We are a student team at a technical university and enter Mars rover competitions.
We need a four-wheeled, radio-controlled rover with a six-axis arm, early enough in the season for the drivers to train on it.

1. We build one rover a year. Every part must be obtainable singly.
2. It weighs no more than 38 kg without payload.
3. With the arm stowed it fits in a van space 1.6 m long, 1.15 m wide and 1.15 m high.
4. The arm lifts 5 kg from the ground. Its fingers reach at least 1.2 m from the shoulder and grip objects up to 80 mm wide.
5. Our tools fit an ISO 9409-1-40-4-M6 flange, and the arm must end in one.
6. One push on the rover stops all motion. The arm must not drop then, nor when power fails.
7. It drives at 1 m/s on level ground and climbs 25° with the payload aboard.
8. All wheels keep pulling over 50 mm stones. A stone 150 mm high and 300 mm wide passes between the wheels, even when the rover dips.
9. It runs for an hour of mixed driving and arm work on our 18 V, 10 Ah power-tool packs. Each is 84 x 120 x 92 mm and slides onto its adapter.
10. The driver needs a view that turns and tilts from at least 0.7 m above the ground, and a view of the fingers. Our access point clamps to a 40 mm round pole.
11. It works in dry weather, in dust and blown sand, from 0 to 35 °C.
12. Two students change a wheel or a pack with hand tools within 15 minutes.

The designer's answer:

**What the sand and the payload ask**

The mass limit is the hard one. Twelve tyres with foam, four wheel drives, two packs with adapters, and the arm's motors, reducers and bearings come to about 15 kg before any structure. I estimate 43.5 kg in all, and size the drives for 48.5 kg with payload.

On a 25° slope that is 48.5 × 9.81 × sin 25° = 201 N, or 50 N a wheel. At a tyre radius of 157.5 mm each wheel needs 7.9 N·m.

For the arm, the worst case is 5 kg at full stretch, level. The payload gives 5 × 9.81 × 1.37 = 67 N·m at the shoulder. With the arm's own weight I reckon about 132 N·m.

**Wide wheels on a sprung basket**

Steered wheels would need at least two more actuators on a machine that is already too heavy, so it steers by skidding. At a grip coefficient of 0.7 an evenly loaded wheel cannot need more than 0.7 × 119 N × 0.1575 m = 13 N·m. The drive is rated at 10 and peaks at 30 N·m.

Each wheel carries three bought 72 mm tyres side by side on a thin plastic tube. One tyre 216 mm wide would need a mould, for four pieces a year. The motor sits inside the wheel beside a fixed axle. A chassis motor would have to send its torque across moving suspension. A 21:1 gearmotor turns a 17-tooth pinion against a 39-tooth gear, 48:1 in all. The wheel's two bearings are 194 mm apart on a 7075 axle. With the whole loaded rover on one wheel, the axle sees about 90 MPa where it steps down to 15 mm.

A rocker suspension needs a differential or a balance bar across the body, among the arm, the packs and the electronics. I take double wishbones, 202 mm between pivots, with two tension springs at each corner. At 15° below level each front spring (3.2 mm wire, 17.3 N/mm) is stretched 14.2 mm and pulls 245 N. The pair then holds about 154 N at the wheel, or 31 kg across the axle. That is roughly the whole sprung mass with the payload, and the buffers come only at 7°. Wheel travel is 67 mm in front and 69 mm behind. There is no damper.

The basket is PA6 plate, mostly 10 and 12 mm, routed into trusses and screwed edge to face. Aluminium of the same thickness weighs 2.4 times as much. At 5 mm it would leave 0.5 mm of wall beside an M4 thread in its edge. Wishbones and uprights are PA6 too, with reamed pivots.

Nylon alone should not carry the arm's tipping moment. Two 10 mm aluminium spars lead it from the arm's base through the end wall to the first cross frame. They duck under the fans, where at most 15 mm of depth is left. At the front of that dip 53 N·m on each spar gives about 140 MPa, half the yield of 6061.

**An arm that can tip its rover**

Planetary gearing alone is cheaper in parts, but half a degree of play at the shoulder is 12 mm at the fingers. Each joint therefore has a 100:1 strain-wave set, a crossed-roller bearing and a geared brushless motor with a spring-applied brake.

- **Base:** rated 138 N·m. On a 25° side slope it needs 132 × sin 25° = 56.
- **Shoulder:** needs 132, rated 138, peak 200. That is 4% in hand on an estimate: the arm must be weighed, and the drive enlarged if it is heavier.
- **Elbow:** needs about 76 with the forearm level. Its reducer is rated 64 on average and 107 at peak, so this may only be a passing load. The brake holds it at rest.
- **Forearm roll and wrist pitch:** payload 5 × 9.81 × 0.41 = 20, with the hand about 24. They are rated 25 and 28; the roll's thin margin hangs on the same weighing.
- **Tool roll:** a payload held 100 mm off axis needs 5, rated 28.

The upper arm is a 32 × 40 × 2 mm closed tube with a milled insert bonded into each end. The base's peak of 200 N·m can twist it when it stands upright. That gives 200,000 / (2 × 1,140 × 2) = 44 MPa in the plain wall. An open channel of the same size would see some 1,500 MPa. Three of the six driver boards ride beside it in a printed box, next to an open tray.

In the hand a motor turns an M8 screw. Its nut rocks two cranks, and parallel links carry the fingers 99 mm apart. At the rated 650 N on the nut, each finger presses with 325 × 13.9 / 50.9 = 89 N when nearly shut. Rubber pads at a friction of 0.5 then hold 89 N against the payload's 49 N. A lifted load wants at least double hold, so the controller has the motor tighten the nut to 900 N, within its peak of 1,200: that gives 123, and still 98 if sand cuts the friction to 0.4. The screw locks itself.

Straight ahead, stability sets the limit. At full stretch the payload and arm make about 13 kg·m ahead of the front axle. The rest of the rover offers about 12 behind it. The controller therefore weighs the load by the shoulder's current and keeps the full 5 kg within 0.75 m ahead of the shoulder, where it makes 3.8 kg·m and the arm at most 6.6. Sideways, on the level, the arm may reach right out: 48.5 kg × 0.37 m to the wheels' middle is 18 kg·m against 13. On a slope the rover tips sooner, so the controller must draw the arm in by the measured tilt; those limits are still to be worked out and tried on a rope.

**Making one of each**

Nothing here needs a mould. Nylon plates are routed. Spars, links and guard rings are laser-cut, the shafts and most joint housings turned, and the forearm and wrist block milled. Most covers and camera mounts are printed in ABS, the hand's body and its camera stalk in sintered nylon. Motors, reducers, bearings, tyres, radios, cameras and the computer are bought. The mast is 40 mm tube, because the access point clamps to that.

**Cables, building and repair**

The two packs meet on a power board, each through a fuse and an ideal diode, so neither charges the other. An isolator, a contactor and four fuses follow. The stop button breaks the contactor's coil, all ten brakes and a relay on the power board for the mast camera's servos, while the drivers' logic stays alive. Most arm cables run outside in loops. A slip ring carries the hand's leads.

The two end sections are built on the bench with their corners, then joined by the floor and the side trusses, with the spars and cross frames between them. Wheels, electronics, mast and arm follow. The wrist's parts are screwed up, reamed together for solid dowels and kept as a set.

A wheel comes off whole: unplug its lead, take out two M5 screws and pull the axle's square from the upright. A pack needs one strap undone and its adapter slid off.

**Against the list**

1. One a year: met for the made parts, without tooling. That every motor is sold singly isn't shown; the gripper's, with its M8 shaft and thrust bearings, needs a supplier's word first.
2. Mass: missed, about 43.5 kg against 38. The tyres are taken at 440 g each. Solid rubber would be heavier, so I will weigh one before ordering. I see no cheap way to shed 5.5 kg: may it enter at 43.5, or what can go?
3. Stowed size: met, about 1.42 × 1.03 × 1.00 m, with the width taken on the buffers.
4. Reach 1.38 m, met. Grip 99 mm, met. Lifting 5 kg from the ground: met on the level up to 0.75 m ahead, missed beyond that straight ahead. On slopes it is missed too, until the arm's limits by tilt are set. Ballast at the tail would cure the short reach straight ahead on the level, but adds mass: is 0.75 m enough for your tasks?
5. Tool flange: met.
6. Stop and holding: for wheels, arm, gripper and mast camera, provided by the contactor, the brakes, the self-locking screw and a relay, to be tested with the wheels raised. The brakes' torque is still to be specified: the shoulder's must hold 132 / 1,900 = 0.07 N·m at its motor. The camera's two small servos run on the control supply and could still move after a push, so their 5 V goes through this relay, which drops out with the stop button.
7. Speed: 90 rpm gives 1.48 m/s unloaded; loaded speed to be tested. Slope: met for torque on firm ground, 7.9 of 10 N·m; drag and grip on sand to be tested.
8. Stone between the wheels: met, with about 165 mm under the lowest camera when only the rear sits on its buffers, the worst case, and at least 360 mm between the wheels' plugs. Pulling over 50 mm stones: to be tested, and bouncing with it, since nothing damps the springs.
9. Packs: two fit. They hold 360 Wh; the hour is to be tested.
10. Views: met, with the mast camera at 0.77 m at its lowest and another camera over the fingers. Pole: met.
11. Dust: joint drives and wheel bearings are sealed, but the basket is open and fan-cooled, so its boards need a coating against sand, which isn't in the model yet. To be tested, as is the heat at 35 °C, above all in the arm's driver box, which has no fan.
12. Changing a wheel or pack: to be timed.

One more limit: with the upper arm stowed, the wrist's drive should meet the mast at about 133° of the elbow's 340°. The controller therefore stops the elbow at 115° until the shoulder has risen to 130°, and keeps the shoulder above that until the elbow is back within 115°. With the base straight, the elbow is then at least 1.02 m from the nearest aerial on the mast, and the fingers reach only 0.96 m from it. With the base turned, the arm can hit the mast, 0.82 m from the base's axis; the limits for that must be worked out before release.

Neither the slope and mast limits nor a cure for mass and reach is in the model that follows. Next:

1. Work out how far the arm may reach at each tilt, ahead and sideways, and try it on a rope. Work out its limits round the mast with the base turned. The release waits for both.
2. Settle mass and reach with you; the release waits for both.

design.py (build123d, millimetres) builds the pieces and their assembly, and ends with product, the parts list, where each made piece names the folder of its shop programs. Its other words: bodies: what moves as one, the first standing still; joins: how the copies of a body hold; joints: a tree, each at 0 in the pose drawn; stops: copies that meet at the end of a range; loops: pins that close a linkage; couples: gears, screws, belts and cables; rolls: how it runs on the floor; springs: their two ends; cables: drawn only; order: each copy with the way it comes from, and how far; show: about six seconds of the product at work; along: threaded on before the wire is fixed; yearly: how many are made in a year; spec: the ratings, loads, sizes and flows of such a product; drives: what moves each axis; tools: tool points with their payload; tolerances: datums, sizes and fits that matter, by piece. Part 1 of 5:

FILE: design.py
"""A four-wheeled student Mars rover with a six-axis arm."""

from collections import defaultdict, namedtuple
from contextlib import contextmanager
from itertools import combinations
from math import acos, asin, atan2, cos, degrees, hypot, pi, radians, sin, tan

from build123d import *

# The chassis has its origin in the middle of the deck's top face: x to the rear, y to the right, z up.

# Frame
PLATE, CROSS_T, FLOOR_T, PANEL_T, COVER_T = 12, 10, 4, 6, 2
BASKET_L, BASKET_W, BASKET_H = 550, 470, 137
WALL_X, SIDE_Y, FLOOR_Z = BASKET_L / 2, BASKET_W / 2, FLOOR_T - BASKET_H
INNER_Y = SIDE_Y - PLATE
CROSS_X, BAR, BRACE, EDGE_R, WINDOW_R = 126, 16, 14, 2, 3.5
SILL_Z, LINTEL_Z = -111, -27
DECK_L, DECK_BAR = 153, 18
FRAME_X = WALL_X + DECK_L
PANEL_GAP = 58
PANEL_X = FRAME_X + PLATE + PANEL_GAP
TAIL_Y, TAIL_Z, NOSE_Y, NOSE_Z = 205, -128, 72, -143
TRUSS_SCREW_Z, DECK_SCREW_Y, COVER_SCREW_Y = (-99, -34), (115, 195), 150
FLOOR_BOLT_X = (-235, -100, -50, 50, 100, 235)
SILL_SCREW_Y = 86  # two more screws tie each end wall to the floor's ribs, against the wheels' torque
SPARE_HOLES = [(0, -8), (0, -64), (0, -122), (85, -8), (85, -122)]
SPAR_Y, SPAR_T, SPAR_LOW, SPAR_SCREW_Z = 104, 10, -34, -8
NOSE_DOWN = 3  # the arm's weight on the front springs

# Suspension
WHEEL_X, PIVOT_Y, UPPER_Z, PIVOT_GAP, WISHBONE_L = 347, 55, -45, 66, 202
LOWER_Z = UPPER_Z - PIVOT_GAP
WISHBONE_T, LEG, PLAY = 20, 16, 0.2
ROD_D, BUSH_D, BUSH_L, BUSH_FLANGE = 8, 10, 10, 1  # bushes
UPRIGHT_W, UPRIGHT_IN, UPRIGHT_OUT, UPRIGHT_TOP, UPRIGHT_FOOT, AXLE_DROP = 38, 14, 30, 22, 188, 160
AXLE_SCREW, AXLE_SCREW_SEAT, AXLE_SCREW_SINK = ((UPRIGHT_OUT - UPRIGHT_IN) / 2, -AXLE_DROP), 9.5, 2  # so sunk, the screws' tips end at the axle's bore, clear of the cable
ROOT_X = WHEEL_X - WALL_X - BUSH_FLANGE - PLAY
FORK_X = UPRIGHT_W / 2 + BUSH_FLANGE + PLAY
WAIST_X, UPPER_SPRING_AT, LOWER_SPRING_AT = 54, 135, 32
SPRING_ROD_D, GROOVE_D, GROOVE_R, SPRING_X = 12, 11, 2, 10
FRONT_DROOP = 21
REAR_DROOP = degrees(asin(sin(radians(FRONT_DROOP)) + 2 * WHEEL_X * tan(radians(NOSE_DOWN)) / WISHBONE_L))
# The wishbones' angles below level, at rest and on the buffers, and the springs. The front ones bear the whole sprung mass and the payload at 15 degrees
Springing = namedtuple("Springing", "name droop bump rebound d wire coils free")
FRONT = Springing("Front", FRONT_DROOP, 7, 27, 18, 3.2, 19, 107)
REAR = Springing("Rear", REAR_DROOP, 15, 37, 17, 2.6, 17, 95)
BUFFER_D, BUFFER_L, BUFFER_STUB, BUFFER_SEAT, WASHER_T, SMALL_WASHER_T = 20, 16, 8, 12, 1.2, 1

# Wheel; z runs outward from the inner guard ring
TYRE_D, TYRE_W, BEAD_D, BEAD_W, TYRES, KNOBS, KNOB_H, CROWN_R = 315, 72, 203, 57, 3, 40, 4, 40  # bead seat: ETRTO 57-203
CASING, BEAD_GRIP = 4.5, 0.6  # the beads are stretched onto the barrel and bonded to it
RING_D, RING_BORE, RING_T, RING_PCD, FACE_T, FACE_WEB = 240, 176, 1, 228, 6, 1.5
WHEEL_W, WHEEL_GAP = TYRES * TYRE_W, 10
RIM_IN = RING_T + FACE_T
RIM_OUT = WHEEL_W - RIM_IN
SPOKES, HUB_D, HUB_PCD, HUB_T, BARREL_WALL, TIE_BORE = 6, 62, 48, 10, 1.8, 4
TIE_PCD = BEAD_D - 2 * BARREL_WALL - ROD_D - PLAY
BARREL_SCREW_Z = 24  # from the driven face, under the first tyre
AXLE_D, AXLE_BORE, AXLE_SHANK, AXLE_TIP, AXLE_COLLAR, AXLE_SQ, SQUARE_R, SOCKET_THREAD = 20, 10, 15, 12, 23.5, 19, 1.5, 12
INNER_BEARING, OUTER_BEARING = (AXLE_D, 32, 7), (AXLE_TIP, 28, 8)  # 6804 and 6001, sealed (2RS)
MODULE, GEAR_TEETH, PINION_TEETH, GEAR_W, GEAR_BOSS, BACKLASH = 2, 39, 17, 8, 2.5, 0.12
MOTOR_OFFSET = MODULE * (GEAR_TEETH + PINION_TEETH) / 2
PINION_Z, PINION_L, CARRIER_Z, CARRIER_T = RIM_IN + GEAR_BOSS, 17, 28, 10
KEY_W, KEYWAY_TO = 3, 6.4  # DIN 6885, for a shaft of 10
CARRIER_TOP = CARRIER_Z + CARRIER_T
WHEEL_MOTOR_D, WHEEL_MOTOR_L, WHEEL_MOTOR_PILOT, WHEEL_MOTOR_PCD, WHEEL_SHAFT = 45, 135, 28, 35, 10
COVER_D, COVER_L, COVER_WING, EAR_T, COVER_EARS = 53, 146, 40, 3.6, [(MOTOR_OFFSET + 4, y) for y in (-32, 32)]

# Arm
BASE_X, BASE_T, BASE_HALF, BASE_HOLE, TABLE_T = -350, 8, (60, 113), 96, 8
BASE_SCREWS = [(x, y) for x in (-45, 45) for y in (-SPAR_Y, SPAR_Y)]
SHOULDER_Z, UPPER_ARM, FOREARM, FOREARM_Y = 73, 420, 540, 106
BEAM_Y, BEAM_W, BEAM_H, BEAM_TAIL, BEAM_NOSE, NECK = -9, 32, 40, 25, 40, 9
BEAM_WALL, SHOULDER_INSERT, INSERT_SCREWS = 2, 64, [(58, -11), (58, 11)]
FOOT_X, FOOT_T, FOOT_Y = 58, 8, (-63, -36)
BOX_X, BOX_W, BOX_LOW, BOX_TOP, BOX_WALL, BOX_FLANGE = (75, 220, 355), 99, -47, 45, 2.4, 14
BOX_SCREW_X, RIVET_HEAD = (105, 190, 250, 325), 0.8
FOREARM_SQ, FOREARM_TAIL, SLEEVE_AT, SLEEVE_D, SLEEVE_FLANGE, ROLL_AT = 36, 25, 95, 48, 5, 257
CABLE_WAY_D, CABLE_WAY_L, CABLE_WAY_Y = 5, 69, 14.3
FORK_AT, FORK_T, FORK_H, FORK_HALF, CHEEK_T, WRIST_SPACER = 337, 12, 48, 46, 6, 12
BLOCK_HALF, BLOCK_H, BLOCK_BACK, BLOCK_FRONT, BLOCK_FLANGE, ACCESS_D = 41, 48, -22, 28, 6, 31
IDLER_BEARING = (15, 24, 5)  # 6802
SLIP_D, SLIP_BORE, SLIP_AT, SLIP_L, SLIP_TAB = 86, 25.4, 54, 62, (25, 22)  # one-inch through-bore slip ring
ELBOW_DOWN, WRIST_DOWN, HAND_ROLL = 3.7, 13, -8

# Joint drives
# Cup-type strain wave component sets (CSG-2A): the circular spline's outside, pilot, flange and twelve screws; how far the flexspline's face lies from it; its cup, boss, bore, screws and two pins.
Reducer = namedtuple("Reducer", "size d pilot flange pcd screw reach cup boss bore boss_pcd boss_count boss_screw pin_pcd pin")
SIZE_25 = Reducer(25, 85, 67, 10, 75, 4, 24, 62, 40, 20, 30, 8, 6, 34, 4)
SIZE_20 = Reducer(20, 70, 54, 7.5, 62, 3, 21.5, 50, 32, 16, 24, 8, 5, 27, 3)
SIZE_17 = Reducer(17, 60, 48, 6.5, 54, 3, 20, 42, 27.2, 10, 19, 6, 5, 21.5, 3)
Drive = namedtuple("Drive", "name reducer d length cap nose nose_pcd screw bearing seal clamp motor_d motor_l motor_pcd pilot well")
LARGE = Drive("Large", SIZE_25, 94, 82, 23, 94, 80, 4, (40, 65, 10), (45, 58, 4), 3.5, 36, 90, 28, 22, 37)  # RB4010
MEDIUM = Drive("Medium", SIZE_20, 82, 74, 21, 82, 69, 4, (35, 60, 10), (40, 47, 4), 3, 36, 70, 28, 22, 37)  # RB3510
SMALL = Drive("Small", SIZE_17, 68, 69, 18.5, 54, 61, 3, (30, 55, 10), (36, 47, 4), 3, 28, 75, 22, 16, 46)
DOWEL_D, DOWEL_L, DOWEL_DEPTH, BOSS_PIN_L = 5, 16, 10, 14
SEAM, CORD, SEAL_RING_T, NIP, BEARING_TOP, SEAL_AT, HOUSING_WALL, SHOULDER_T = 3, 3.5, 8, 0.2, -6, -5.5, 2.5, 4
CAP_FLOOR, CAP_SKIN, MOTOR_BACK, SLEEVE_HEAD, BOSS_T, SPLINE_PILOT, SHAFT_D, FLAT_AT, ENCODER_L, RATIO = 6, 4, 9, 1.5, 3, 2.5, 8, 7, 14, 100
Flange = namedtuple("Flange", "d pcd count screw dowel_pcd pilot")  # four spring pins between the screws carry the torque
LARGE_END, MEDIUM_END, TOOL_END, PILOT_H = Flange(45, 30, 8, 6, 37, 16), Flange(30, 20, 4, 6, 20, 10), Flange(SLIP_BORE - 0.05, 17, 4, 4, 17, 8), 3
ISO_D, ISO_PCD, ISO_RECESS, ISO_DEPTH, ISO_PIN, ISO_T = 50, 40, 25, 6, 6, 12  # tool flange ISO 9409-1-40-4-M6

# Gripper; z runs from the wrist axis to the finger tips
HAND_AT, HAND_SQ, HAND_WALL, HAND_FLOOR, COLLAR_AT, FLANGE_AT, PALM_AT, PALM_T = 124, 50, 4, 10, 232, 255, 268, 6
BODY_AT = HAND_AT + ISO_T
PALM_W, PALM_H, PALM_SCREWS = 100, 60, [(x, y) for x in (-38, 38) for y in (-25, 25)]
KNUCKLE_AT, KNUCKLE_X, LINK_GAP, LINK_L, LINK_W, LINK_T, LUG_T = 292, 28, 16, 52, 9, 3, 5
CRANK, CRANK_SHUT, LINK_SHUT, SWING = 16, 30, 12, 60
JAW_H, FINGER_T, FINGER_L, PAD_T, PAD_L, PIN_D = 13, 4, 75, 2, 17, 5
LINK_Y = JAW_H / 2 + FINGER_T + PLAY
LUG_Y = LINK_Y + LINK_T + PLAY
FINGER_X, FINGER_AT = KNUCKLE_X - LINK_L * sin(radians(LINK_SHUT)), KNUCKLE_AT + LINK_L * cos(radians(LINK_SHUT))
NUT_AT, NUT_L, NUT_W = KNUCKLE_AT - CRANK * sin(radians(CRANK_SHUT)), 14, 38
STROKE = CRANK * (sin(radians(CRANK_SHUT)) + sin(radians(SWING - CRANK_SHUT)))
GUIDES, JAW_SCREWS = [(-5.5, -7), (5.5, 7)], [(1.5, 43), (-7, 66)]
LEAD_D, LEAD_PITCH, GRIP_MOTOR_D, GRIP_MOTOR_L, GRIP_MOTOR_PCD = 8, 1.25, 37, 78, 31
STALK_AT, STALK_LEAN, STALK_L, PLUG_AT = 156, 6, 64, 182

# Mast and cameras
MAST_X, MAST_D, MAST_WALL, MAST_FOOT, MAST_TOP = 473, 40, 1.2, -126, 504
COLLAR_Z, COLLAR_T, COLLAR_BOSS, COLLAR_W, COLLAR_SCREW_Y, COLLAR_PIN = (-126, -20), 20, 28, 70, 26, 34
BEACON_Z, BEACON_D, BEACON_H, BEACON_T, BEACON_POST, AP_Z = 211, 88, 57, 3, 26, 8
BAR_X, BAR_Z, BAR_SQ, BAR_ENDS, HEAD_Y, SPARE_Y = 505, 476, 12, (-243, 214), -208, 179
PAN_MODULE, PAN_TEETH, SERVO_TEETH, PAN_GEAR_Z, PAN_GEAR_W, SERVO_GEAR_FLOOR = 1.5, 22, 34, -37, 8, 5
SERVO_X = PAN_MODULE * (PAN_TEETH + SERVO_TEETH) / 2
YOKE_Z, YOKE_T, YOKE_LEGS, TILT_Z, TILT_DOWN, PAN_BEARING = -46, 6, (-43, 24), -90, 30, (12, 21, 5)  # 6801
SERVO_BODY, SERVO_SHIFT, SERVO_EARS, SPLINE_D, HORN, HORN_AT, HORN_T = (12.2, 23), 5.5, (-8.5, 19.5), 4.8, (11, 6), 8.5, 3.5
CASE_SQ, CASE_H, CAMERA_SQ, CAMERA_H, LENS_D, CASE_SCREWS, LID_T = 48, 22, 32, 19, 14, [(-20, -20), (20, 20)], 4
BELLY_AT, BELLY_TILT, BELLY_CASE, MINI_SQ, MINI_H, BELLY_CASE_SCREWS = (26, -100), 18, (28, 34, 36), 19, 20, [(-9.5, -13), (-9.5, 13)]

# Equipment
STOP_Y, PANEL_HOLE = -198, 22.3  # IEC 60947-5-1 panel hole
MODEM_Y, MODEM_SCREWS, VIDEO_Y, VIDEO_SCREWS, RAIL_Z = -122, (-27, 27), 141, (-10, 10), -9
AERIAL_X, AERIAL_Y, DISC_D, DISC_T, DISC_SCREWS = (73, 95), 195, 100, 1.5, (-35, 35)
SHELF_SCREWS, ISOLATOR_X, FUSE_AT, FUSE_SCREWS = (110, 126), 45, (92, 15), [(-16, -22), (-16, 22)]
FAN_X, FAN_Y, FAN_SQ, FAN_T, GUARD_T, FAN_HOLES = -197, 95, 60, 15, 1.4, [(x, y) for x in (-25, 25) for y in (-25, 25)]  # 60 mm fan
BOARD_L, BOARD_W, BOARD_T, BOARD_HOLES = 100, 70, 1.6, [(x, y) for x in (-45, 45) for y in (-30, 30)]
PLUG_Y, MOTOR_X, SIGNAL_X, BUS_AT = 20, 17.5, 33.5, (31, -29)  # sockets of a driver board
SOCKET_ROW = {"control": -36, "converter": -26.5, "stop": -0.5, "coil": 8.5, "bus": 21.5, "computer": 35.5}
POWER_SOCKETS = {"left pack": (40, -13), "right pack": (40, 13), "main": (-38, 13), **{name: (x, -28) for name, x in SOCKET_ROW.items()}}
XT60_PITCH, BOARD_POST, STACK_GAP, LEAD_X, LEAD_Y = 7.2, 10, 20, 14, -48
DRIVERS_AT, POWER_AT, COMPUTER_AT = [(-218, y) for y in (-165, -50.5, 50.5)], (10, -110), (FAN_X, 165)
RELAY_AT, RELAY = (0, 8), (16, 10, 11)  # on the power board
CONTACTOR_AT, CONVERTER_AT = (55, 40), (-42, 188)
CONTACTOR_H, STUD_TOP, STUDS, LUG_THICK, FUSE_REACH = 52, 64, [(-10, 0), (10, 0)], 1, 26
COMPUTER_SCREWS, CONTACTOR_SCREWS = [(x, y) for x in (-37.5, 37.5) for y in (-37.5, 37.5)], [(0, -28), (0, 28)]  # computer: VESA 75
CONVERTER_SCREWS, HOOD_SCREWS, HOOD = [(-20, 0), (20, 0)], [(-44, 0), (44, 0)], (74, 56, 78)
PACK_AT, PACK, TRAY, TRAY_POST, TRAY_RIM = (200, 150), (84, 120, 92), (112, 134, 8), 35, 2
TRAY_SCREWS = [(x, y) for x in (-49, 49) for y in (-58, 58)]
STRAP_Y, STRAP_W, STRAP_T, STRAP_TAIL_X, STRAP_TAIL = 151, 25, 1.2, 207, 195

CLEAR = {3: 3.4, 4: 4.5, 5: 5.5, 6: 6.6}  # ISO 273
HEAD = {3: 5.5, 4: 7, 5: 8.5, 6: 10}
SINK = {3: 6.72, 4: 8.96, 5: 11.2}  # ISO 10642
PITCH = {3: 0.5, 4: 0.7, 5: 0.8, 6: 1, LEAD_D: LEAD_PITCH, SOCKET_THREAD: 1}
TAP_DEPTH = {3: 9, 4: 14, 5: 14, 6: 14}
PILOT = {2.2: 1.7, 2.9: 2.3}  # for thread-forming screws
STANDOFF_TAIL = 6
EDGE_BREAK = 0.3  # on metal pieces that are too large to tumble
FIT, CLOSE_FIT, GLUE_GAP = 0.05, 0.03, 0.2  # taken off a shaft that slips or runs in its hole, off a spigot that centres a reducer, and off what is bedded in epoxy

UP, DOWN, PX, NX, PY, NY = (0, 0, 1), (0, 0, -1), (1, 0, 0), (-1, 0, 0), (0, 1, 0), (0, -1, 0)
ON_BASE, HANGING = (Align.CENTER, Align.CENTER, Align.MIN), (Align.CENTER, Align.CENTER, Align.MAX)
ADD, CUT = Mode.ADD, Mode.SUBTRACT


# ---------------------------------------------------------------- features


def polar(r, angle):
    return r * cos(radians(angle)), r * sin(radians(angle))


def circle(pcd, count, start=0):
    return [polar(pcd / 2, start + 360 * k / count) for k in range(count)]


def both(values):
    return [s * v for v in values for s in (-1, 1)]


def rect(u0, u1, v0, v1):
    return [(u0, v0), (u1, v0), (u1, v1), (u0, v1)]


def flip(points):
    return [(-u, *rest) for u, *rest in reversed(points)]


def symmetric(half):
    return half + flip(half)


def pairs(*shapes):
    return [s for shape in shapes for s in (shape, flip(shape))]


def spots(way, level, points):
    """Places on a face that looks along `way` and lies at `level` on that axis; points are the other two coordinates."""
    axis = [abs(v) for v in way].index(1)
    return [Location(Plane((*p[:axis], level, *p[axis:]), z_dir=way)) for p in points]


def outline(points, radius=0):
    """A polygon with rounded corners; a third number gives a corner a radius of its own."""
    if sum(a[0] * b[1] - a[1] * b[0] for a, b in zip(points, points[1:] + points[:1])) < 0:
        points = points[::-1]
    with BuildSketch() as sketch:
        Polygon(*[p[:2] for p in points], align=None)
        for p in points:
            if r := p[2] if len(p) > 2 else radius:
                fillet(sketch.vertices().sort_by_distance((*p[:2], 0))[0], r)
    return sketch.sketch


def prism(plane, points, height, radius=0, mode=ADD):
    extrude(plane * outline(points, radius), height, dir=plane.z_dir, mode=mode)


def block(xs, ys, zs, radius=0, mode=ADD):
    prism(Plane.XY.offset(zs[0]), rect(*xs, *ys), zs[1] - zs[0], radius, mode)


def square(w, h, zs, radius=0, mode=ADD):
    block((-w / 2, w / 2), (-h / 2, h / 2), zs, radius, mode)


def disc(d, z0, z1, at=((0, 0),), mode=ADD):
    with Locations(*[(x, y, z0) for x, y in at]):
        Cylinder(d / 2, z1 - z0, align=ON_BASE, mode=mode)


def stud(places, d, height):
    with Locations(*places):
        Cylinder(d / 2, height, align=ON_BASE)


def turned(profile, mode=ADD):
    """A body of revolution about z through (diameter, z) points; a third number is a chamfer."""
    points = []
    for before, p, after in zip(profile[-1:] + profile[:-1], profile, profile[1:] + profile[:1]):
        here = Vector(p[0] / 2, p[1])
        corners = [here + (Vector(q[0] / 2, q[1]) - here).normalized() * p[2] for q in (before, after)] if len(p) > 2 else [here]
        points += [(c.X, c.Y) for c in corners]
    revolve(Plane.XZ * outline(points), Axis.Z, mode=mode)


def holes(places, d, depth, sink=0, counter=None):
    with Locations(*places):
        Cylinder(d / 2, depth, align=HANGING, mode=CUT)
        if sink:
            Cone(d / 2, sink / 2, (sink - d) / 2, align=HANGING, mode=CUT)
        if counter:
            Cylinder(counter[0] / 2, counter[1], align=HANGING, mode=CUT)


def sunk(places, size, depth):
    holes(places, CLEAR[size], depth, sink=SINK[size])


def tapped(places, size, depth=None):
    holes(places, size, depth or TAP_DEPTH[size])


def break_ends(part, axis):
    """Chamfers the rims of a sawn tube."""
    faces = part.faces().sort_by(axis)
    chamfer([edge for face in (faces[0], faces[-1]) for edge in face.outer_wire().edges()], EDGE_BREAK)


def lattice(part, plane, points, thickness, windows, corner=0):
    """A routed plate whose windows are rounded over on the outer face."""
    prism(plane, points, thickness, corner)
    for window in windows:
        prism(plane, window, thickness, WINDOW_R, CUT)
    top = part.faces().sort_by(Axis(plane.origin, plane.z_dir))[-1]
    fillet([edge for wire in top.inner_wires() for edge in wire.edges()], EDGE_R)


def braced(u0, u1, v0, v1):
    """The two triangles that a rising diagonal leaves of a bay."""
    slope = atan2(v1 - v0, u1 - u0)
    up, along = BRACE / 2 / cos(slope), BRACE / 2 / sin(slope)
    return [(u0, v0 + up), (u1 - along, v1), (u0, v1)], [(u0 + along, v0), (u1, v0), (u1, v1 - up)]


def gear(module, teeth, backlash):
    """Involute teeth of 20 degrees, with a tooth on the x axis."""
    pitch = module * teeth / 2
    base, tip, root = pitch * cos(radians(20)), pitch + module, pitch - 1.25 * module
    involute = lambda r: tan(acos(base / r)) - acos(base / r)
    half = lambda r: degrees((pi * module / 2 - backlash) / (2 * pitch) + involute(pitch) - involute(max(r, base)))
    start = max(base, root + 0.3 * module)
    radii, foot, step = [start + (tip - start) * k / 5 for k in range(6)], half(start) + degrees(0.2 * module / root), 360 / teeth
    with BuildSketch() as sketch:
        with BuildLine():
            for angle in (step * k for k in range(teeth)):
                for side in (-1, 1):
                    Line(polar(root, angle + side * foot), polar(start, angle + side * half(start)))
                    Spline(*[polar(r, angle + side * half(r)) for r in radii])
                ThreePointArc(polar(tip, angle - half(tip)), polar(tip, angle), polar(tip, angle + half(tip)))
                ThreePointArc(polar(root, angle + foot), polar(root, angle + step / 2), polar(root, angle + step - foot))
        make_face()
    return sketch.sketch


def tube(bore, d, length, z=0):
    with BuildPart() as p:
        turned([(bore, z), (d, z), (d, z + length), (bore, z + length)])
    return p.part


def rod(d, length, thread, grooves=()):
    """A rod with a tapped hole in each end, and round grooves for the hooks of springs."""
    with BuildPart() as p:
        turned([(0, 0), (d, 0, 0.3), (d, length, 0.3), (0, length)])
        for z in grooves:
            with Locations((0, 0, z)):
                Torus(GROOVE_D / 2 + GROOVE_R, GROOVE_R, mode=CUT)
        tapped(spots(DOWN, 0, [(0, 0)]) + spots(UP, length, [(0, 0)]), thread)
    return p.part


# ---------------------------------------------------------------- standard parts


def socket(top, across, depth):
    extrude(Pos(0, 0, top) * hexagon(across), -depth, mode=CUT)


def hexagon(across):
    return outline(circle(across / cos(radians(30)), 6))


def make_cap_screw(d, length):
    with BuildPart() as p:
        turned([(0, -length), (d, -length, 0.1 * d), (d, 0), (HEAD[d], 0), (HEAD[d], d, 0.1 * d), (0, d)])
        socket(d, {3: 2.5, 4: 3, 5: 4, 6: 5}[d], 0.55 * d)
    return p.part


def make_button_screw(d, length):
    with BuildPart() as p:
        head, high = 1.9 * d if d < 6 else 10.5, 0.55 * d
        turned([(0, -length), (d, -length, 0.1 * d), (d, 0), (head, 0), (head, 0.15 * high), (0.8 * head, 0.65 * high), (0.47 * head, high), (0, high)])
        socket(high, {3: 2, 4: 2.5, 5: 3, 6: 4}[d], 0.6 * high)
    return p.part


def make_sunk_screw(d, length):
    with BuildPart() as p:
        turned([(0, -length), (d, -length, 0.1 * d), (d, (d - SINK[d]) / 2), (SINK[d], 0), (0, 0)])
        socket(0, {3: 2, 4: 2.5, 5: 3}[d], 0.44 * d)
    return p.part


def make_tapping_screw(d, length):
    with BuildPart() as p:
        turned([(0, -length), (0.2 * d, -length), (d, 0.8 * d - length), (d, 0), (1.9 * d, 0), (1.9 * d, 0.83 * d, 0.3 * d), (0, 0.83 * d)])
    return p.part


def make_set_screw(d, length):
    with BuildPart() as p:
        turned([(0, -length), (d, -length, 0.12 * d), (d, 0), (0, 0)])
        socket(0, d / 2, d / 2)
    return p.part


def make_lock_nut(d):
    across, body, high = {4: (7, 3.2, 5), 5: (8, 4.7, 6.2), 6: (10, 5.2, 7)}[d]
    with BuildPart() as p:
        extrude(hexagon(across), body)
        disc(0.92 * across, body, high)
        disc(d, 0, high, mode=CUT)
    return p.part


def make_panel_nut():
    with BuildPart() as p:
        extrude(hexagon(26), 4)
        disc(22, 0, 4, mode=CUT)
    return p.part


def make_standoff(d, length):
    with BuildPart() as p:
        extrude(hexagon(HEAD[d]), length)
        disc(d, -STANDOFF_TAIL, 0)
        tapped(spots(UP, length, [(0, 0)]), d, 2.5 * d)
    return p.part


def make_pillar(d, length):
    with BuildPart() as p:
        extrude(hexagon(HEAD[d]), length)
        disc(d, 0, length, mode=CUT)
    return p.part


def make_grommet(hole, bore, length):
    """A rubber bush with a flange, a little larger than the hole that it is pushed into."""
    with BuildPart() as p:
        turned([(bore, -length), (hole + 0.6, -length, 0.6), (hole + 0.6, 0), (hole + 3, 0), (hole + 3, 1.5), (bore, 1.5)])
    return p.part


def cable_tie(loop):
    with BuildPart() as p:
        extrude(offset(loop, 1.2, mode=Mode.PRIVATE) - loop, 2.4, both=True)
    return p.part


def make_insert(d, length):
    return tube(d, d + 1, length, -length)


def make_dowel(d, length):
    with BuildPart() as p:
        turned([(0, 0), (d, 0, 0.1 * d), (d, length, 0.1 * d), (0, length)])
    return p.part


def make_spring_pin(d, length):
    """Slotted, to ISO 8752, and drawn as it sits: it grips both holes, and gives by the hundredths that they lie apart."""
    with BuildPart() as p:
        turned([(0.6 * d, 0), (d, 0, 0.1 * d), (d, length, 0.1 * d), (0.6 * d, length)])
        block((0, d), (-d / 20, d / 20), (0, length), mode=CUT)
    return p.part


def make_wide_washer():
    return tube(5.3, 15, WASHER_T)


def make_shaft_washer():
    return tube(4.3, 12, SMALL_WASHER_T)


def make_rivet_nut():  # drawn before it is set
    with BuildPart() as p:
        turned([(4, -11), (6, -11, 0.3), (6, 0), (9, 0), (9, RIVET_HEAD), (CLEAR[4], RIVET_HEAD), (CLEAR[4], -4), (4, -4)])
    return p.part


def make_inner_ring(bore, d, width):
    return tube(bore, bore + 0.32 * (d - bore), width)


def make_outer_ring(bore, d, width):
    return tube(bore + 0.32 * (d - bore) + 0.2, d, width)


# ---------------------------------------------------------------- frame

PIVOTS = [(y, z) for y in both([PIVOT_Y]) for z in (UPPER_Z, LOWER_Z)]
DECK_SCREWS = [(y, -PLATE / 2) for y in both(DECK_SCREW_Y)]
TRUSS_SCREWS = [(x, z) for x in both([CROSS_X, WALL_X - PLATE / 2]) for z in TRUSS_SCREW_Z]
FLOOR_BOLTS = [(x, y) for x in FLOOR_BOLT_X for y in both([SIDE_Y - PLATE / 2])]
FLOOR_SCREWS = [(x, 0) for x in both([CROSS_X, WALL_X - PLATE / 2])] + [(x, y) for x in both([WALL_X - PLATE / 2]) for y in both([SILL_SCREW_Y])]
COVER_SCREWS = [(x, y) for x in (PLATE / 2 - WALL_X, -CROSS_X) for y in both([COVER_SCREW_Y])]
COLLAR_SCREWS = [(y, z + COLLAR_T / 2) for y in both([COLLAR_SCREW_Y]) for z in COLLAR_Z]
TAIL = symmetric([(TAIL_Y, TAIL_Z), (SIDE_Y, -BAR), (SIDE_Y, 0)])
BELLY_SCREW, SPAR_SCREWS = (0, TAIL_Z + 12), [(y, SPAR_SCREW_Z) for y in both([SPAR_Y])]


def tail_edge(z, inset):
    """A point inside the slanted edge of the rear frame."""
    return TAIL_Y + (SIDE_Y - TAIL_Y) * (z - TAIL_Z) / (-BAR - TAIL_Z) - inset, z


EDGE_SCREWS = [tail_edge(z, 8) for z in (-27, -52, -77, -102)]
STOP_SCREWS, SPACER_SCREWS = flip(EDGE_SCREWS), EDGE_SCREWS[::3]


def buffer_places(end):
    """Where one buffer on each side meets the lower wishbone on bump and the upper one on rebound."""
    reach, a, b = (BUFFER_D + WISHBONE_T) / 2, radians(end.bump), radians(end.rebound)
    out = (PIVOT_GAP - reach / cos(a) - reach / cos(b)) / (tan(b) - tan(a))
    return [(side * (PIVOT_Y + out), LOWER_Z + reach / cos(a) - out * tan(a)) for side in (1, -1)]


def make_side_truss():
    bays = [(BAR / 2, CROSS_X - BAR / 2), (CROSS_X + BAR / 2, WALL_X - BAR)]
    with BuildPart() as p:
        lattice(p, Plane.XZ, rect(-WALL_X, WALL_X, FLOOR_Z, 0), PLATE, pairs(*[w for bay in bays for w in braced(*bay, SILL_Z, -BAR)]))
        sunk(spots(NY, -PLATE, TRUSS_SCREWS), 4, PLATE)
        holes(spots(NY, -PLATE, SPARE_HOLES), CLEAR[4], PLATE)
        holes(spots(DOWN, FLOOR_Z, [(x, -PLATE / 2) for x in FLOOR_BOLT_X]), CLEAR[4], SILL_Z - FLOOR_Z + 1)
    return p.part


def edge_threads(thickness, floor_ys=(0,)):
    """Threads in the edges of a wall, for the trusses, the floor and the clear cover."""
    for way in (PY, NY):
        tapped(spots(way, way[1] * INNER_Y, [(thickness / 2, z) for z in TRUSS_SCREW_Z]), 4, 17)
    tapped(spots(DOWN, FLOOR_Z, [(thickness / 2, y) for y in floor_ys]), 4, 16)
    tapped(spots(UP, 0, [(thickness / 2, y) for y in both([COVER_SCREW_Y])]), 3)


def make_end_wall():
    """One shape serves both ends, and has the buffer seats of both."""
    outer = [(SPAR_Y + 16, LINTEL_Z), (SPAR_Y + 16, -80), (SPAR_Y + 28, -92), (SPAR_Y + 28, SILL_Z), (INNER_Y - 21, SILL_Z), (INNER_Y - 21, LINTEL_Z)]
    windows = [rect(-40, 40, SILL_Z, LINTEL_Z), *pairs(outer, rect(68, SPAR_Y - 16, -86, LINTEL_Z))]
    with BuildPart() as p:
        lattice(p, Plane.YZ, rect(-INNER_Y, INNER_Y, FLOOR_Z, 0), PLATE, windows)
        for slot in pairs(rect(SPAR_Y - SPAR_T / 2 - WINDOW_R, SPAR_Y + SPAR_T / 2 + WINDOW_R, SPAR_LOW - 0.3, -PLATE + 0.3)):
            prism(Plane.YZ, slot, PLATE, WINDOW_R, CUT)
        holes(spots(PX, PLATE, PIVOTS), ROD_D, PLATE)
        holes(spots(PX, PLATE, DECK_SCREWS), CLEAR[4], PLATE)
        holes(spots(PX, PLATE, buffer_places(FRONT) + buffer_places(REAR)), BUFFER_SEAT, PLATE)
        edge_threads(PLATE, (0, *both([SILL_SCREW_Y])))
    return p.part


def make_cross_frame():
    with BuildPart() as p:
        lattice(p, Plane.YZ, rect(-INNER_Y, INNER_Y, FLOOR_Z, 0), CROSS_T, [rect(-36, 36, SILL_Z, -BAR), *pairs(*braced(56, INNER_Y - 21, SILL_Z, -BAR))])
        holes(spots(PX, CROSS_T, SPAR_SCREWS), CLEAR[5], CROSS_T)
        edge_threads(CROSS_T)
    return p.part


def make_spar():
    """It leads the arm's tipping moment from the base plate through the end wall to the cross frame, and ducks under the fan; y is up."""
    front, wall, rear, fan = BASE_X - 55, PLATE - WALL_X, -CROSS_X - CROSS_T / 2, FAN_SQ / 2 + 4
    top = [(front, -PLATE), (FAN_X - fan - 6, -PLATE), (FAN_X - fan, -19), (FAN_X + fan, -19), (rear - 20, SPAR_SCREW_Z + 7), (rear, SPAR_SCREW_Z + 7)]
    with BuildPart() as p:
        prism(Plane.XY.offset(-SPAR_T / 2), top + [(rear, SPAR_SCREW_Z - 7), (rear - 24, -30), (wall + 30, SPAR_LOW), (wall - 40, SPAR_LOW), (front, -28)], SPAR_T, 1.5)
        tapped(spots(PY, -PLATE, [(BASE_X + x, 0) for x, y in BASE_SCREWS if y > 0]) + spots(PX, rear, [(SPAR_SCREW_Z, 0)]), 5)
    return p.part


def around(centre, points):
    return [(centre[0] + x, centre[1] + y) for x, y in points]


PACKS = [(PACK_AT[0], y) for y in both([PACK_AT[1]])]
FLOOR_VENTS = [*[((-112, -50), (y, y + 108)) for y in (-210, -90, 30)], *[((-38, 32), (y, y + 98)) for y in (-62, 48)], ((-38, 60), (-210, -156)),
               *[((70, 112), (y, y + 100)) for y in (-210, -98)], ((44, 112), (86, 146)), ((20, 112), (158, 210)), *[((141, 253), ys) for ys in ((-80, -8), (8, 80))],
               *[((161, 239), (y - 58, y + 58)) for _, y in PACKS], *[((x - 22, x + 22), (y - 36, y + 36)) for x, y in DRIVERS_AT],
               *[((-176, -138), (y, y + 94)) for y in (-210, -104, 8)], *[((x - 28, x + 28), (y - w, y + w)) for (x, y), w in ((COMPUTER_AT, 46), (POWER_AT, 32))]]


def make_floor():
    with BuildPart() as p:
        square(BASKET_L, BASKET_W, (-FLOOR_T, 0))
        for xs, ys in FLOOR_VENTS:
            block(xs, ys, (-FLOOR_T, 0), 8, CUT)
        sunk(spots(DOWN, -FLOOR_T, FLOOR_BOLTS + FLOOR_SCREWS + around(COMPUTER_AT, COMPUTER_SCREWS) + around(CONVERTER_AT, CONVERTER_SCREWS + HOOD_SCREWS)), 4, FLOOR_T)
        sunk(spots(DOWN, -FLOOR_T, [q for at in PACKS for q in around(at, TRAY_SCREWS)] + around(CONTACTOR_AT, CONTACTOR_SCREWS)), 4, FLOOR_T)
        sunk(spots(DOWN, -FLOOR_T, [q for at in DRIVERS_AT for q in around(at, [(y, x) for x, y in BOARD_HOLES])] + around(POWER_AT, BOARD_HOLES)), 3, FLOOR_T)
    return p.part


def deck(part, inner_window):
    """A ladder between an end wall (x = 0) and its end frame."""
    rail = AERIAL_Y + DECK_BAR / 2
    side = [(0, SIDE_Y, 0), (DECK_BAR, SIDE_Y), (DECK_BAR, rail), (DECK_L - DECK_BAR, rail), (DECK_L - DECK_BAR, SIDE_Y), (DECK_L, SIDE_Y, 0)]
    windows = [rect(DECK_BAR, DECK_L - DECK_BAR, s * y0, s * y1) for y0, y1 in (inner_window, (125, rail - DECK_BAR)) for s in (-1, 1)]
    lattice(part, Plane.XY.offset(-PLATE), side + [(x, -y, *r) for x, y, *r in side[::-1]], PLATE, windows, 4)
    tapped(spots(NX, 0, DECK_SCREWS) + spots(PX, DECK_L, DECK_SCREWS), 4, 17)


def make_front_deck():
    base = (-BASE_X - WALL_X, 0)
    with BuildPart() as p:
        deck(p, (58, 92))
        disc(BASE_HOLE, -PLATE, 0, [base], CUT)
        holes(spots(UP, 0, around(base, BASE_SCREWS)), CLEAR[5], PLATE)
        tapped(spots(UP, 0, [(AERIAL_X[0] + x, -AERIAL_Y) for x in DISC_SCREWS] + [(x, AERIAL_Y) for x in SHELF_SCREWS]), 3, PLATE)
    return p.part


def make_rear_deck():
    with BuildPart() as p:
        deck(p, (45, 105))
        disc(PANEL_HOLE, -PLATE, 0, [(ISOLATOR_X, 0)], CUT)
        block((FUSE_AT[0] - 6, DECK_L - DECK_BAR), (-30, 30), (-PLATE, 0), WINDOW_R, CUT)  # under the fuse block
        tapped(spots(UP, 0, [(AERIAL_X[1] + x, AERIAL_Y) for x in DISC_SCREWS] + around(FUSE_AT, FUSE_SCREWS)), 3, PLATE)
    return p.part


def frame_holes(end):
    holes(spots(PX, PLATE, PIVOTS), ROD_D, PLATE)
    sunk(spots(PX, PLATE, DECK_SCREWS), 4, PLATE)
    holes(spots(PX, PLATE, buffer_places(end)), BUFFER_SEAT, PLATE)


def make_front_frame():
    windows = [rect(-36, 36, -118, -60), rect(-36, 36, -44, -20), *pairs([(74, -21), (203, -21), (120, -83), (74, -83)])]
    with BuildPart() as p:
        lattice(p, Plane.YZ, symmetric([(NOSE_Y, NOSE_Z), (SIDE_Y + 6, -BAR), (SIDE_Y + 6, 0)]), PLATE, windows, 4)
        frame_holes(FRONT)
    return p.part


def make_rear_frame():
    windows = [rect(-38, 38, -100, LINTEL_Z), *pairs([(110, -109), tail_edge(-109, 19), tail_edge(-19, 19), (110, -19)], rect(70, 96, -86, LINTEL_Z))]
    with BuildPart() as p:
        lattice(p, Plane.YZ, TAIL, PLATE, windows, 4)
        frame_holes(REAR)
        tapped(spots(PX, PLATE, COLLAR_SCREWS + STOP_SCREWS + SPACER_SCREWS), 4, PLATE)
    return p.part


def make_rear_panel():
    windows = [rect(-39, 39, -105, -18), *pairs([(73, -105), tail_edge(-105, 19), tail_edge(-18, 19), (73, -18)])]
    with BuildPart() as p:
        lattice(p, Plane.YZ, TAIL, PANEL_T, windows, 4)
        holes(spots(PX, PANEL_T, COLLAR_SCREWS + STOP_SCREWS + SPACER_SCREWS), CLEAR[4], PANEL_T)
        holes(spots(PX, PANEL_T, [(MODEM_Y + y, RAIL_Z) for y in MODEM_SCREWS] + [(VIDEO_Y + y, RAIL_Z) for y in VIDEO_SCREWS]), CLEAR[3], PANEL_T)
        holes(spots(PX, PANEL_T, [BELLY_SCREW]), 4, PANEL_T)
    return p.part


def make_panel_spacer():
    return tube(5, 12, PANEL_GAP)


def make_stop_housing():
    low, top = -112, 4
    section = [tail_edge(low, 0), (SIDE_Y, -BAR), (SIDE_Y, 0), (172, 0), (172, -top), (SIDE_Y - 17, -top), tail_edge(-BAR - 4, 16), tail_edge(low, 16)]
    with BuildPart() as p:
        prism(Plane.YZ, flip(section), PANEL_GAP)
        block((5, PANEL_GAP - 5), (-SIDE_Y, -190), (-71, -58), mode=CUT)
        disc(PANEL_HOLE, -top, 0, [(PANEL_GAP / 2, STOP_Y)], CUT)
        holes(spots(PX, PANEL_GAP, STOP_SCREWS), CLEAR[4], PANEL_GAP)
    return p.part


def make_clear_cover():
    fans = [(0, y) for y in both([FAN_Y])]
    with BuildPart() as p:
        block((-WALL_X - FAN_X, CROSS_T / 2 - CROSS_X - FAN_X), (-INNER_Y, INNER_Y), (0, COVER_T), 3)
        disc(FAN_SQ - 4, 0, COVER_T, fans, CUT)
        disc(44, 0, COVER_T, [(20, 20)], CUT)
        disc(CLEAR[4], 0, COVER_T, [q for fan in fans for q in around(fan, FAN_HOLES)], CUT)
        disc(CLEAR[3], 0, COVER_T, around((-FAN_X, 0), COVER_SCREWS), CUT)
    return p.part


# ---------------------------------------------------------------- suspension


def wishbone(part, flank, notch, window, spring_at, spring_x):
    """y runs from the root pivot to the upright."""
    root, tip, crotch = -12, WISHBONE_L + 11, WISHBONE_L - 34
    half = [(ROOT_X - LEG, notch), (ROOT_X - LEG, root, 3), (ROOT_X, root, 3), *flank, (FORK_X + LEG, WISHBONE_L - 24), (FORK_X + LEG, tip, 3), (FORK_X, tip, 3), (FORK_X, crotch)]
    prism(Plane.XY.offset(-WISHBONE_T / 2), symmetric(half), WISHBONE_T, 5)
    prism(Plane.XY.offset(-WISHBONE_T / 2), symmetric(window), WISHBONE_T, 5, CUT)
    fillet(part.faces().sort_by(Axis.Z)[-1].edges(), EDGE_R)
    for way in (PX, NX):
        holes(spots(way, way[0] * ROOT_X, [(0, 0)]), BUSH_D, LEG)
        holes(spots(way, way[0] * (FORK_X + LEG), [(WISHBONE_L, 0)]), ROD_D, LEG)
        sunk(spots(way, way[0] * spring_x, [(spring_at, 0)]), 5, LEG)


def make_upper_wishbone():
    with BuildPart() as p:
        window = [(ROOT_X - LEG, 54), (ROOT_X - LEG, 86), (WAIST_X - LEG, 120), (WAIST_X - LEG, 150)]
        wishbone(p, [(ROOT_X, 90), (WAIST_X, 124), (WAIST_X, 148)], 38, window, UPPER_SPRING_AT, WAIST_X)
    return p.part


def make_lower_wishbone():
    with BuildPart() as p:
        wishbone(p, [(ROOT_X, 108)], 90, [(ROOT_X - LEG - 1, 106), (32, 150)], LOWER_SPRING_AT, ROOT_X)
    return p.part


def make_upright():
    with BuildPart() as p:
        prism(Plane.XZ.offset(-UPRIGHT_OUT), rect(-UPRIGHT_W / 2, UPRIGHT_W / 2, -UPRIGHT_FOOT, UPRIGHT_TOP), UPRIGHT_OUT + UPRIGHT_IN, 3)
        prism(Plane.XZ.offset(-UPRIGHT_OUT), rect(-13, 13, 22 - AXLE_DROP, UPRIGHT_TOP - 10), UPRIGHT_OUT - 9, 5.5, CUT)
        prism(Plane.XZ.offset(-UPRIGHT_OUT), rect(-13, 13, 16 - PIVOT_GAP, -16), UPRIGHT_OUT + UPRIGHT_IN, 5.5, CUT)
        holes(spots(PX, UPRIGHT_W / 2, [(0, 0), (0, -PIVOT_GAP)]), BUSH_D, UPRIGHT_W)
        prism(Plane.XZ.offset(-UPRIGHT_OUT), around((0, -AXLE_DROP), rect(*both([AXLE_SQ / 2]) * 2)), UPRIGHT_OUT + UPRIGHT_IN, SQUARE_R, CUT)
        for way in (PX, NX):
            holes(spots(way, way[0] * UPRIGHT_W / 2, [AXLE_SCREW]), 5.1, UPRIGHT_W / 2, counter=(AXLE_SCREW_SEAT, AXLE_SCREW_SINK))
    return p.part


def make_root_pivot():
    """It passes through the end wall and the end frame, and ends flush with both."""
    return rod(ROD_D - FIT, DECK_L + 2 * PLATE, 5)


def make_pivot_spacer():
    return tube(ROD_D + 1, 14, FRAME_X - 2 * WHEEL_X + WALL_X)


def make_upright_pivot():
    return rod(ROD_D - FIT, 2 * (FORK_X + LEG), 5)


def spring_rod(half):
    return rod(SPRING_ROD_D, 2 * half, 5, grooves=(half - SPRING_X, half + SPRING_X))


def make_upper_spring_rod():
    return spring_rod(WAIST_X - LEG)


def make_lower_spring_rod():
    return spring_rod(ROOT_X - LEG)


def hook_reach(end):
    """From a rod's axis to the wire in its groove."""
    return (GROOVE_D + end.wire) / 2


def spring_length(end):
    run, fall = polar(UPPER_SPRING_AT - LOWER_SPRING_AT, end.droop)
    return hypot(run, PIVOT_GAP - fall) + 2 * hook_reach(end)


def hooked_spring(end):
    """The envelope of the coils and hooks, with a wall that holds as much steel as the wire"""
    length, reach = spring_length(end), hook_reach(end)
    wall = (end.coils + 2) * pi * end.wire**2 / 4 / length
    with BuildPart() as p:
        add(tube(end.d - 2 * wall, end.d, length))
        holes(spots(PY, end.d / 2, [(0, reach), (0, length - reach)]), SPRING_ROD_D, end.d)
    return p.part


def make_front_spring():
    return hooked_spring(FRONT)


def make_rear_spring():
    return hooked_spring(REAR)


def make_bush():
    with BuildPart() as p:
        turned([(ROD_D, BUSH_FLANGE - BUSH_L), (BUSH_D + 0.08, BUSH_FLANGE - BUSH_L, 0.3), (BUSH_D + 0.08, 0), (15, 0), (15, BUSH_FLANGE), (ROD_D, BUSH_FLANGE)])
    return p.part


def make_buffer_pin():
    seat, foot, tip = BUFFER_SEAT - FIT, 0.5 - PLATE, BUSH_FLANGE + BUFFER_L
    with BuildPart() as p:
        turned([(0, foot), (seat, foot, 0.5), (seat, 0), (BUFFER_D + 1, 0), (BUFFER_D + 1, BUSH_FLANGE), (BUFFER_STUB, BUSH_FLANGE), (BUFFER_STUB, tip, 1), (0, tip)])
        tapped(spots(DOWN, foot, [(0, 0)]), 5, 11)
    return p.part


def make_buffer():
    return tube(BUFFER_STUB - 0.5, BUFFER_D, BUFFER_L, BUSH_FLANGE)


# ---------------------------------------------------------------- wheel

AXLE_END, AXLE_BOLT_Z = (-WHEEL_GAP - (UPRIGHT_OUT + UPRIGHT_IN) * k for k in (1, 0.5))
WHEEL_MOTOR_SCREWS = circle(WHEEL_MOTOR_PCD, 4, 45)
CARRIER_BOSS, EXIT_AT, EXIT_LEAN, WHEEL_PLUG_L = 17, 52, 30, 20
EXIT_D, EXIT_L, SPOT_D, SPOT_AT, EXIT_SLEEVE = 8, 30, 10, 12, (4, 16)  # along the cable's way out: its hole, the spot face that the drill starts on, and the sleeve's start and length
BORE_END = EXIT_AT + 4
EXIT = Pos(0, 0, EXIT_AT) * Rot(-EXIT_LEAN, 0, 0)  # where the cable leaves the axle


def on_crown(height, angle):
    """A point of the tyre's section, so far above the casing and so many degrees round from its crown."""
    r, z = polar(CROWN_R + height, angle)
    return TYRE_D / 2 - KNOB_H - CROWN_R + r, z


def tyre_section(inset, grip=BEAD_GRIP):
    """The casing's outline, or one that lies so much further in."""
    bead, seat, wall = BEAD_W / 2 - inset, (BEAD_D - grip) / 2, RING_D / 2 + 0.5
    with BuildSketch(Plane.XZ) as sketch:
        with BuildLine():
            for s in (-1, 1):
                Line((seat, s * bead), (wall, s * bead))
                ThreePointArc((wall, s * bead), (wall + 6, s * (bead + 5)), on_crown(-inset, s * 58))
            ThreePointArc(*[on_crown(-inset, angle) for angle in (-58, 0, 58)])
            Line((seat, -bead), (seat, bead))
        make_face()
    return sketch.sketch


def make_tyre():
    step = 360 / KNOBS
    with BuildPart() as knobs:
        for start, end, lead in [(-8, 8, 0), *[(s * a, s * b, lead) for s in (-1, 1) for a, b, lead in ((12, 28, step / 2), (33, 51, 0))]]:
            section = [on_crown(-2, start), on_crown(KNOB_H, start), on_crown(KNOB_H, end), on_crown(-2, end)]
            revolve(Rot(0, 0, lead - 0.3 * step) * (Plane.XZ * outline(section)), Axis.Z, 0.6 * step)
    with BuildPart() as p:
        revolve(tyre_section(0) - tyre_section(CASING), Axis.Z)
        with PolarLocations(0, KNOBS):
            add(knobs.part)
    return p.part

def make_tyre_foam():
    with BuildPart() as p:
        revolve(tyre_section(CASING + PLAY, 0), Axis.Z)
    return p.part


def make_guard_ring():
    with BuildPart() as p:
        turned([(RING_BORE, 0), (RING_D, 0), (RING_D, RING_T, EDGE_BREAK), (RING_BORE, RING_T, EDGE_BREAK)])
        disc(CLEAR[4], 0, RING_T, circle(RING_PCD, 2 * SPOKES), CUT)
        disc(CLEAR[5], 0, RING_T, circle(TIE_PCD, SPOKES), CUT)
    return p.part


def wheel_face(hub_d, root, tip, bore):
    with BuildPart() as p:
        with BuildSketch() as spider:
            Circle(RING_D / 2 - 1)
            Circle(RING_BORE / 2 + 1, mode=CUT)
            Circle(hub_d / 2)
            with PolarLocations(0, SPOKES):
                Polygon((HUB_D / 2 - 4, -root / 2), (TIE_PCD / 2, -tip / 2), (TIE_PCD / 2, tip / 2), (HUB_D / 2 - 4, root / 2), align=None)
            fillet([v for wire in spider.face().inner_wires() for v in wire.vertices() if sum(abs(e.length) > 0 and v in e.vertices() for e in wire.edges()) == 2], WINDOW_R)
            Circle(bore / 2, mode=CUT)
        extrude(amount=FACE_T)
        for k in range(2 * SPOKES):  # pockets under the guard ring
            prism(Plane.XY.offset(FACE_WEB).rotated((0, 0, (k + 0.5) * 180 / SPOKES)), [(93, -17), (114, -22), (114, 22), (93, 17)], FACE_T - FACE_WEB, WINDOW_R, CUT)
        holes(spots(UP, FACE_T, circle(RING_PCD, 2 * SPOKES)), 5, FACE_T)
        holes(spots(UP, FACE_T, circle(TIE_PCD, SPOKES)), CLEAR[5], FACE_T)
        holes(spots(UP, FACE_T, circle(HUB_PCD, SPOKES)), CLEAR[4], FACE_T)
    return p.part


def make_outer_face():
    return wheel_face(HUB_D, 16, 9, OUTER_BEARING[1] - 4)


def make_inner_face():
    """Its hub is as large as the gear behind it, and keeps fingers out of the teeth."""
    return wheel_face(MODULE * (GEAR_TEETH + 4), 20, 20, INNER_BEARING[1] - 4)


def barrel_screws():
    """Screws through the barrel into the tie rods take the wheel's torque to the tyres"""
    return [Rot(0, 0, 360 * (k + 0.5) / SPOKES) * spots(PX, BEAD_D / 2, [(0, BARREL_SCREW_Z)])[0] for k in range(SPOKES)]


def make_barrel():
    with BuildPart() as p:
        add(tube(BEAD_D - 2 * BARREL_WALL, BEAD_D, RIM_OUT - RIM_IN))
        sunk(barrel_screws(), 3, BARREL_WALL + 1)
    return p.part


def make_tie_rod():
    with BuildPart() as p:
        add(tube(TIE_BORE, ROD_D, RIM_OUT - RIM_IN))
        tapped(spots(DOWN, 0, [(0, 0)]) + spots(UP, RIM_OUT - RIM_IN, [(0, 0)]), 5)
        tapped(spots(PX, ROD_D / 2, [(0, BARREL_SCREW_Z)]), 3, ROD_D)
    return p.part


def make_outer_hub():
    _, seat, width = OUTER_BEARING
    with BuildPart() as p:
        turned([(seat - 4, 0), (HUB_D - 4, 0, 0.5), (HUB_D - 4, HUB_T, 0.5), (seat, HUB_T, 0.5), (seat, HUB_T - width), (seat - 4, HUB_T - width)])
        tapped(spots(UP, HUB_T, circle(HUB_PCD, SPOKES)), 4, HUB_T)
        disc(10, 0, HUB_T, circle(HUB_PCD - 4, SPOKES, 30), CUT)
    return p.part


def make_wheel_gear():
    (_, seat, width), top = INNER_BEARING, GEAR_BOSS + GEAR_W
    with BuildPart() as p:
        disc(HUB_D - 4, 0, GEAR_BOSS)
        extrude(Pos(0, 0, GEAR_BOSS) * gear(MODULE, GEAR_TEETH, BACKLASH), GEAR_W)
        turned([(0, 0), (seat + 1, 0), (seat, 0.5), (seat, width), (seat - 4, width), (seat - 4, top), (0, top)], CUT)
        tapped(spots(DOWN, 0, circle(HUB_PCD, SPOKES)), 4, top)
        disc(13, 0, top, circle(HUB_PCD + 4, SPOKES, 30), CUT)
    return p.part


def make_pinion():
    with BuildPart() as p:
        extrude(gear(MODULE, PINION_TEETH, BACKLASH), GEAR_W)
        turned([(0, GEAR_W), (22, GEAR_W), (22, PINION_L, 0.5), (0, PINION_L)])
        turned([(0, 0), (WHEEL_SHAFT, 0), (WHEEL_SHAFT, PINION_L - 0.5), (WHEEL_SHAFT + 1, PINION_L), (0, PINION_L)], CUT)
        block((0, KEYWAY_TO), (-KEY_W / 2, KEY_W / 2), (0, PINION_L), mode=CUT)
        tapped(spots(NX, -11, [(0, (GEAR_W + PINION_L) / 2)]), 4, 8)
    return p.part


def make_axle():
    """Its square takes the motor's reaction into the upright; the two screws there only keep it in."""
    start, seat_end, tip_at = AXLE_END, RIM_IN + INNER_BEARING[2], RIM_OUT - OUTER_BEARING[2]
    neck, end, flat = EXIT_AT + 18, RIM_OUT - PLAY, (AXLE_SQ - FIT) / 2
    with BuildPart() as p:
        turned([(0, start), (AXLE_COLLAR, start, 1), (AXLE_COLLAR, RIM_IN), (AXLE_D, RIM_IN), (AXLE_D, seat_end), (AXLE_D - FIT, seat_end + 1), (AXLE_D - FIT, neck),
                (AXLE_SHANK, neck + 8), (AXLE_SHANK, tip_at), (AXLE_TIP, tip_at), (AXLE_TIP, end, 0.5), (0, end)])
        for angle in range(0, 360, 90):
            prism(Plane.XY.offset(start).rotated((0, 0, angle)), rect(flat, AXLE_COLLAR, -AXLE_COLLAR, AXLE_COLLAR), -WHEEL_GAP - start, mode=CUT)
        holes(spots(DOWN, start, [(0, 0)]), AXLE_BORE, BORE_END - start)
        tapped(spots(DOWN, start, [(0, 0)]), SOCKET_THREAD, 11)
        tapped(spots(UP, end, [(0, 0)]), 5)
        tapped(spots(PX, AXLE_D / 2, [(0, AXLE_BOLT_Z)]) + spots(PY, AXLE_D / 2, [(0, AXLE_BOLT_Z), (0, CARRIER_Z + CARRIER_T / 2)]), 5, AXLE_D)
        holes([EXIT * Pos(0, 0, EXIT_L)], EXIT_D, EXIT_L, counter=(SPOT_D, EXIT_L - SPOT_AT))
    return p.part


def make_wheel_socket():
    with BuildPart() as p:
        turned([(8, -8), (SOCKET_THREAD, -8, 0.5), (SOCKET_THREAD, 0), (13, 0), (13, 9), (8, 9)])
        extrude(hexagon(15), 3)
        disc(8, 0, 3, mode=CUT)
    return p.part


def make_wheel_plug():
    with BuildPart() as p:
        turned([(13.1, 3.5), (16, 3.5, 0.5), (16, 12, 0.5), (13, 12), (9, WHEEL_PLUG_L), (6.2, WHEEL_PLUG_L), (6.2, 9), (13.1, 9)])
    return p.part


def make_axle_sleeve():
    start, length = EXIT_SLEEVE
    return tube(6.3, EXIT_D - GLUE_GAP / 2, length, start)


def make_motor_carrier():
    (ear_x, _), (_, ear_y) = COVER_EARS
    half = [(-CARRIER_BOSS, CARRIER_BOSS, 10), (20, CARRIER_BOSS, 10), (ear_x, ear_y + 9, 6), (MOTOR_OFFSET + 26, 14, 10)]
    with BuildPart() as p:
        prism(Plane.XY, half + [(x, -y, r) for x, y, r in half[::-1]], CARRIER_T)
        disc(AXLE_D, 0, CARRIER_T, mode=CUT)
        disc(WHEEL_MOTOR_PILOT, 0, CARRIER_T, [(MOTOR_OFFSET, 0)], CUT)
        disc(23, 0, CARRIER_T, [(26, 0)], CUT)
        disc(CLEAR[4], 0, CARRIER_T, around((MOTOR_OFFSET, 0), WHEEL_MOTOR_SCREWS), CUT)
        tapped(spots(UP, CARRIER_T, COVER_EARS), 3, CARRIER_T)
        holes(spots(PY, CARRIER_BOSS, [(0, CARRIER_T / 2)]), 5.1, 2 * CARRIER_BOSS)
    return p.part


def make_motor_cover():
    ears = around((-MOTOR_OFFSET, 0), COVER_EARS)
    wings = [(-28, -6), (2, -COVER_WING), (13, -COVER_WING), (22, -10), (22, 10), (13, COVER_WING), (2, COVER_WING), (-28, 6)]
    with BuildPart() as p:
        disc(COVER_D - 3, 0, COVER_L - 6)
        prism(Plane.XY, wings, EAR_T, 3)
        prism(Plane.XY.offset(COVER_L - 8), wings, 5, 3)
        turned([(0, COVER_L - 8), (COVER_D, COVER_L - 8), (COVER_D, COVER_L - 1, 1), (30, COVER_L - 1), (30, COVER_L + 2, 1), (0, COVER_L + 2)])
        disc(WHEEL_MOTOR_D + 1.4, 0, COVER_L - 7, mode=CUT)
        block((-0.6, 0.6), (-COVER_WING, COVER_WING), (COVER_L - 2, COVER_L + 2), mode=CUT)
        disc(CLEAR[3], 0, EAR_T, ears, CUT)
        disc(7, COVER_L - 8, COVER_L, ears, CUT)
        holes(spots(PY, COVER_D / 2, [(-1, COVER_L - 21)]), 13, 6)
    return p.part


def make_gear_shroud():
    """A skirt round both gears, with a floor under the pinion, that runs close to the wheel's inner face."""
    low, wall, reach = RIM_IN + 0.7 - CARRIER_Z, 1.6, [(0, MODULE * (GEAR_TEETH + 2) / 2 + 1.5), (MOTOR_OFFSET, 26)]
    with BuildPart() as p:
        for x, r in reach:
            disc(2 * (r + wall), low, 0, [(x, 0)])
        disc(11, -EAR_T, 0, COVER_EARS)
        for (x, r), floor in zip(reach, (0, 1.2)):
            disc(2 * r, low + floor, -2, [(x, 0)], CUT)
        disc(AXLE_D + 1, -2, 0, mode=CUT)
        disc(WHEEL_MOTOR_PCD + 9, -2, 0, [(MOTOR_OFFSET, 0)], CUT)
        disc(CLEAR[3], -EAR_T, 0, COVER_EARS, CUT)
    return p.part


def motor_case(d, length, pilot, shaft, pcd, screw, count=4, start=45):
    """A gearmotor that hangs under its mounting face."""
    with BuildPart() as p:
        gearbox = -0.42 * length
        turned([(0, -length), (d - 1.5, -length, 0.5), (d - 1.5, gearbox), (d, gearbox), (d, 0, 0.5), (pilot - FIT, 0), (pilot - FIT, 2), (shaft + 0.1, 2), (shaft + 0.1, -12), (0, -12)])
        tapped(spots(UP, 0, circle(pcd, count, start)), screw, 8)
    return p.part


def make_wheel_motor():
    return motor_case(WHEEL_MOTOR_D, WHEEL_MOTOR_L, WHEEL_MOTOR_PILOT, WHEEL_SHAFT, WHEEL_MOTOR_PCD, 4)
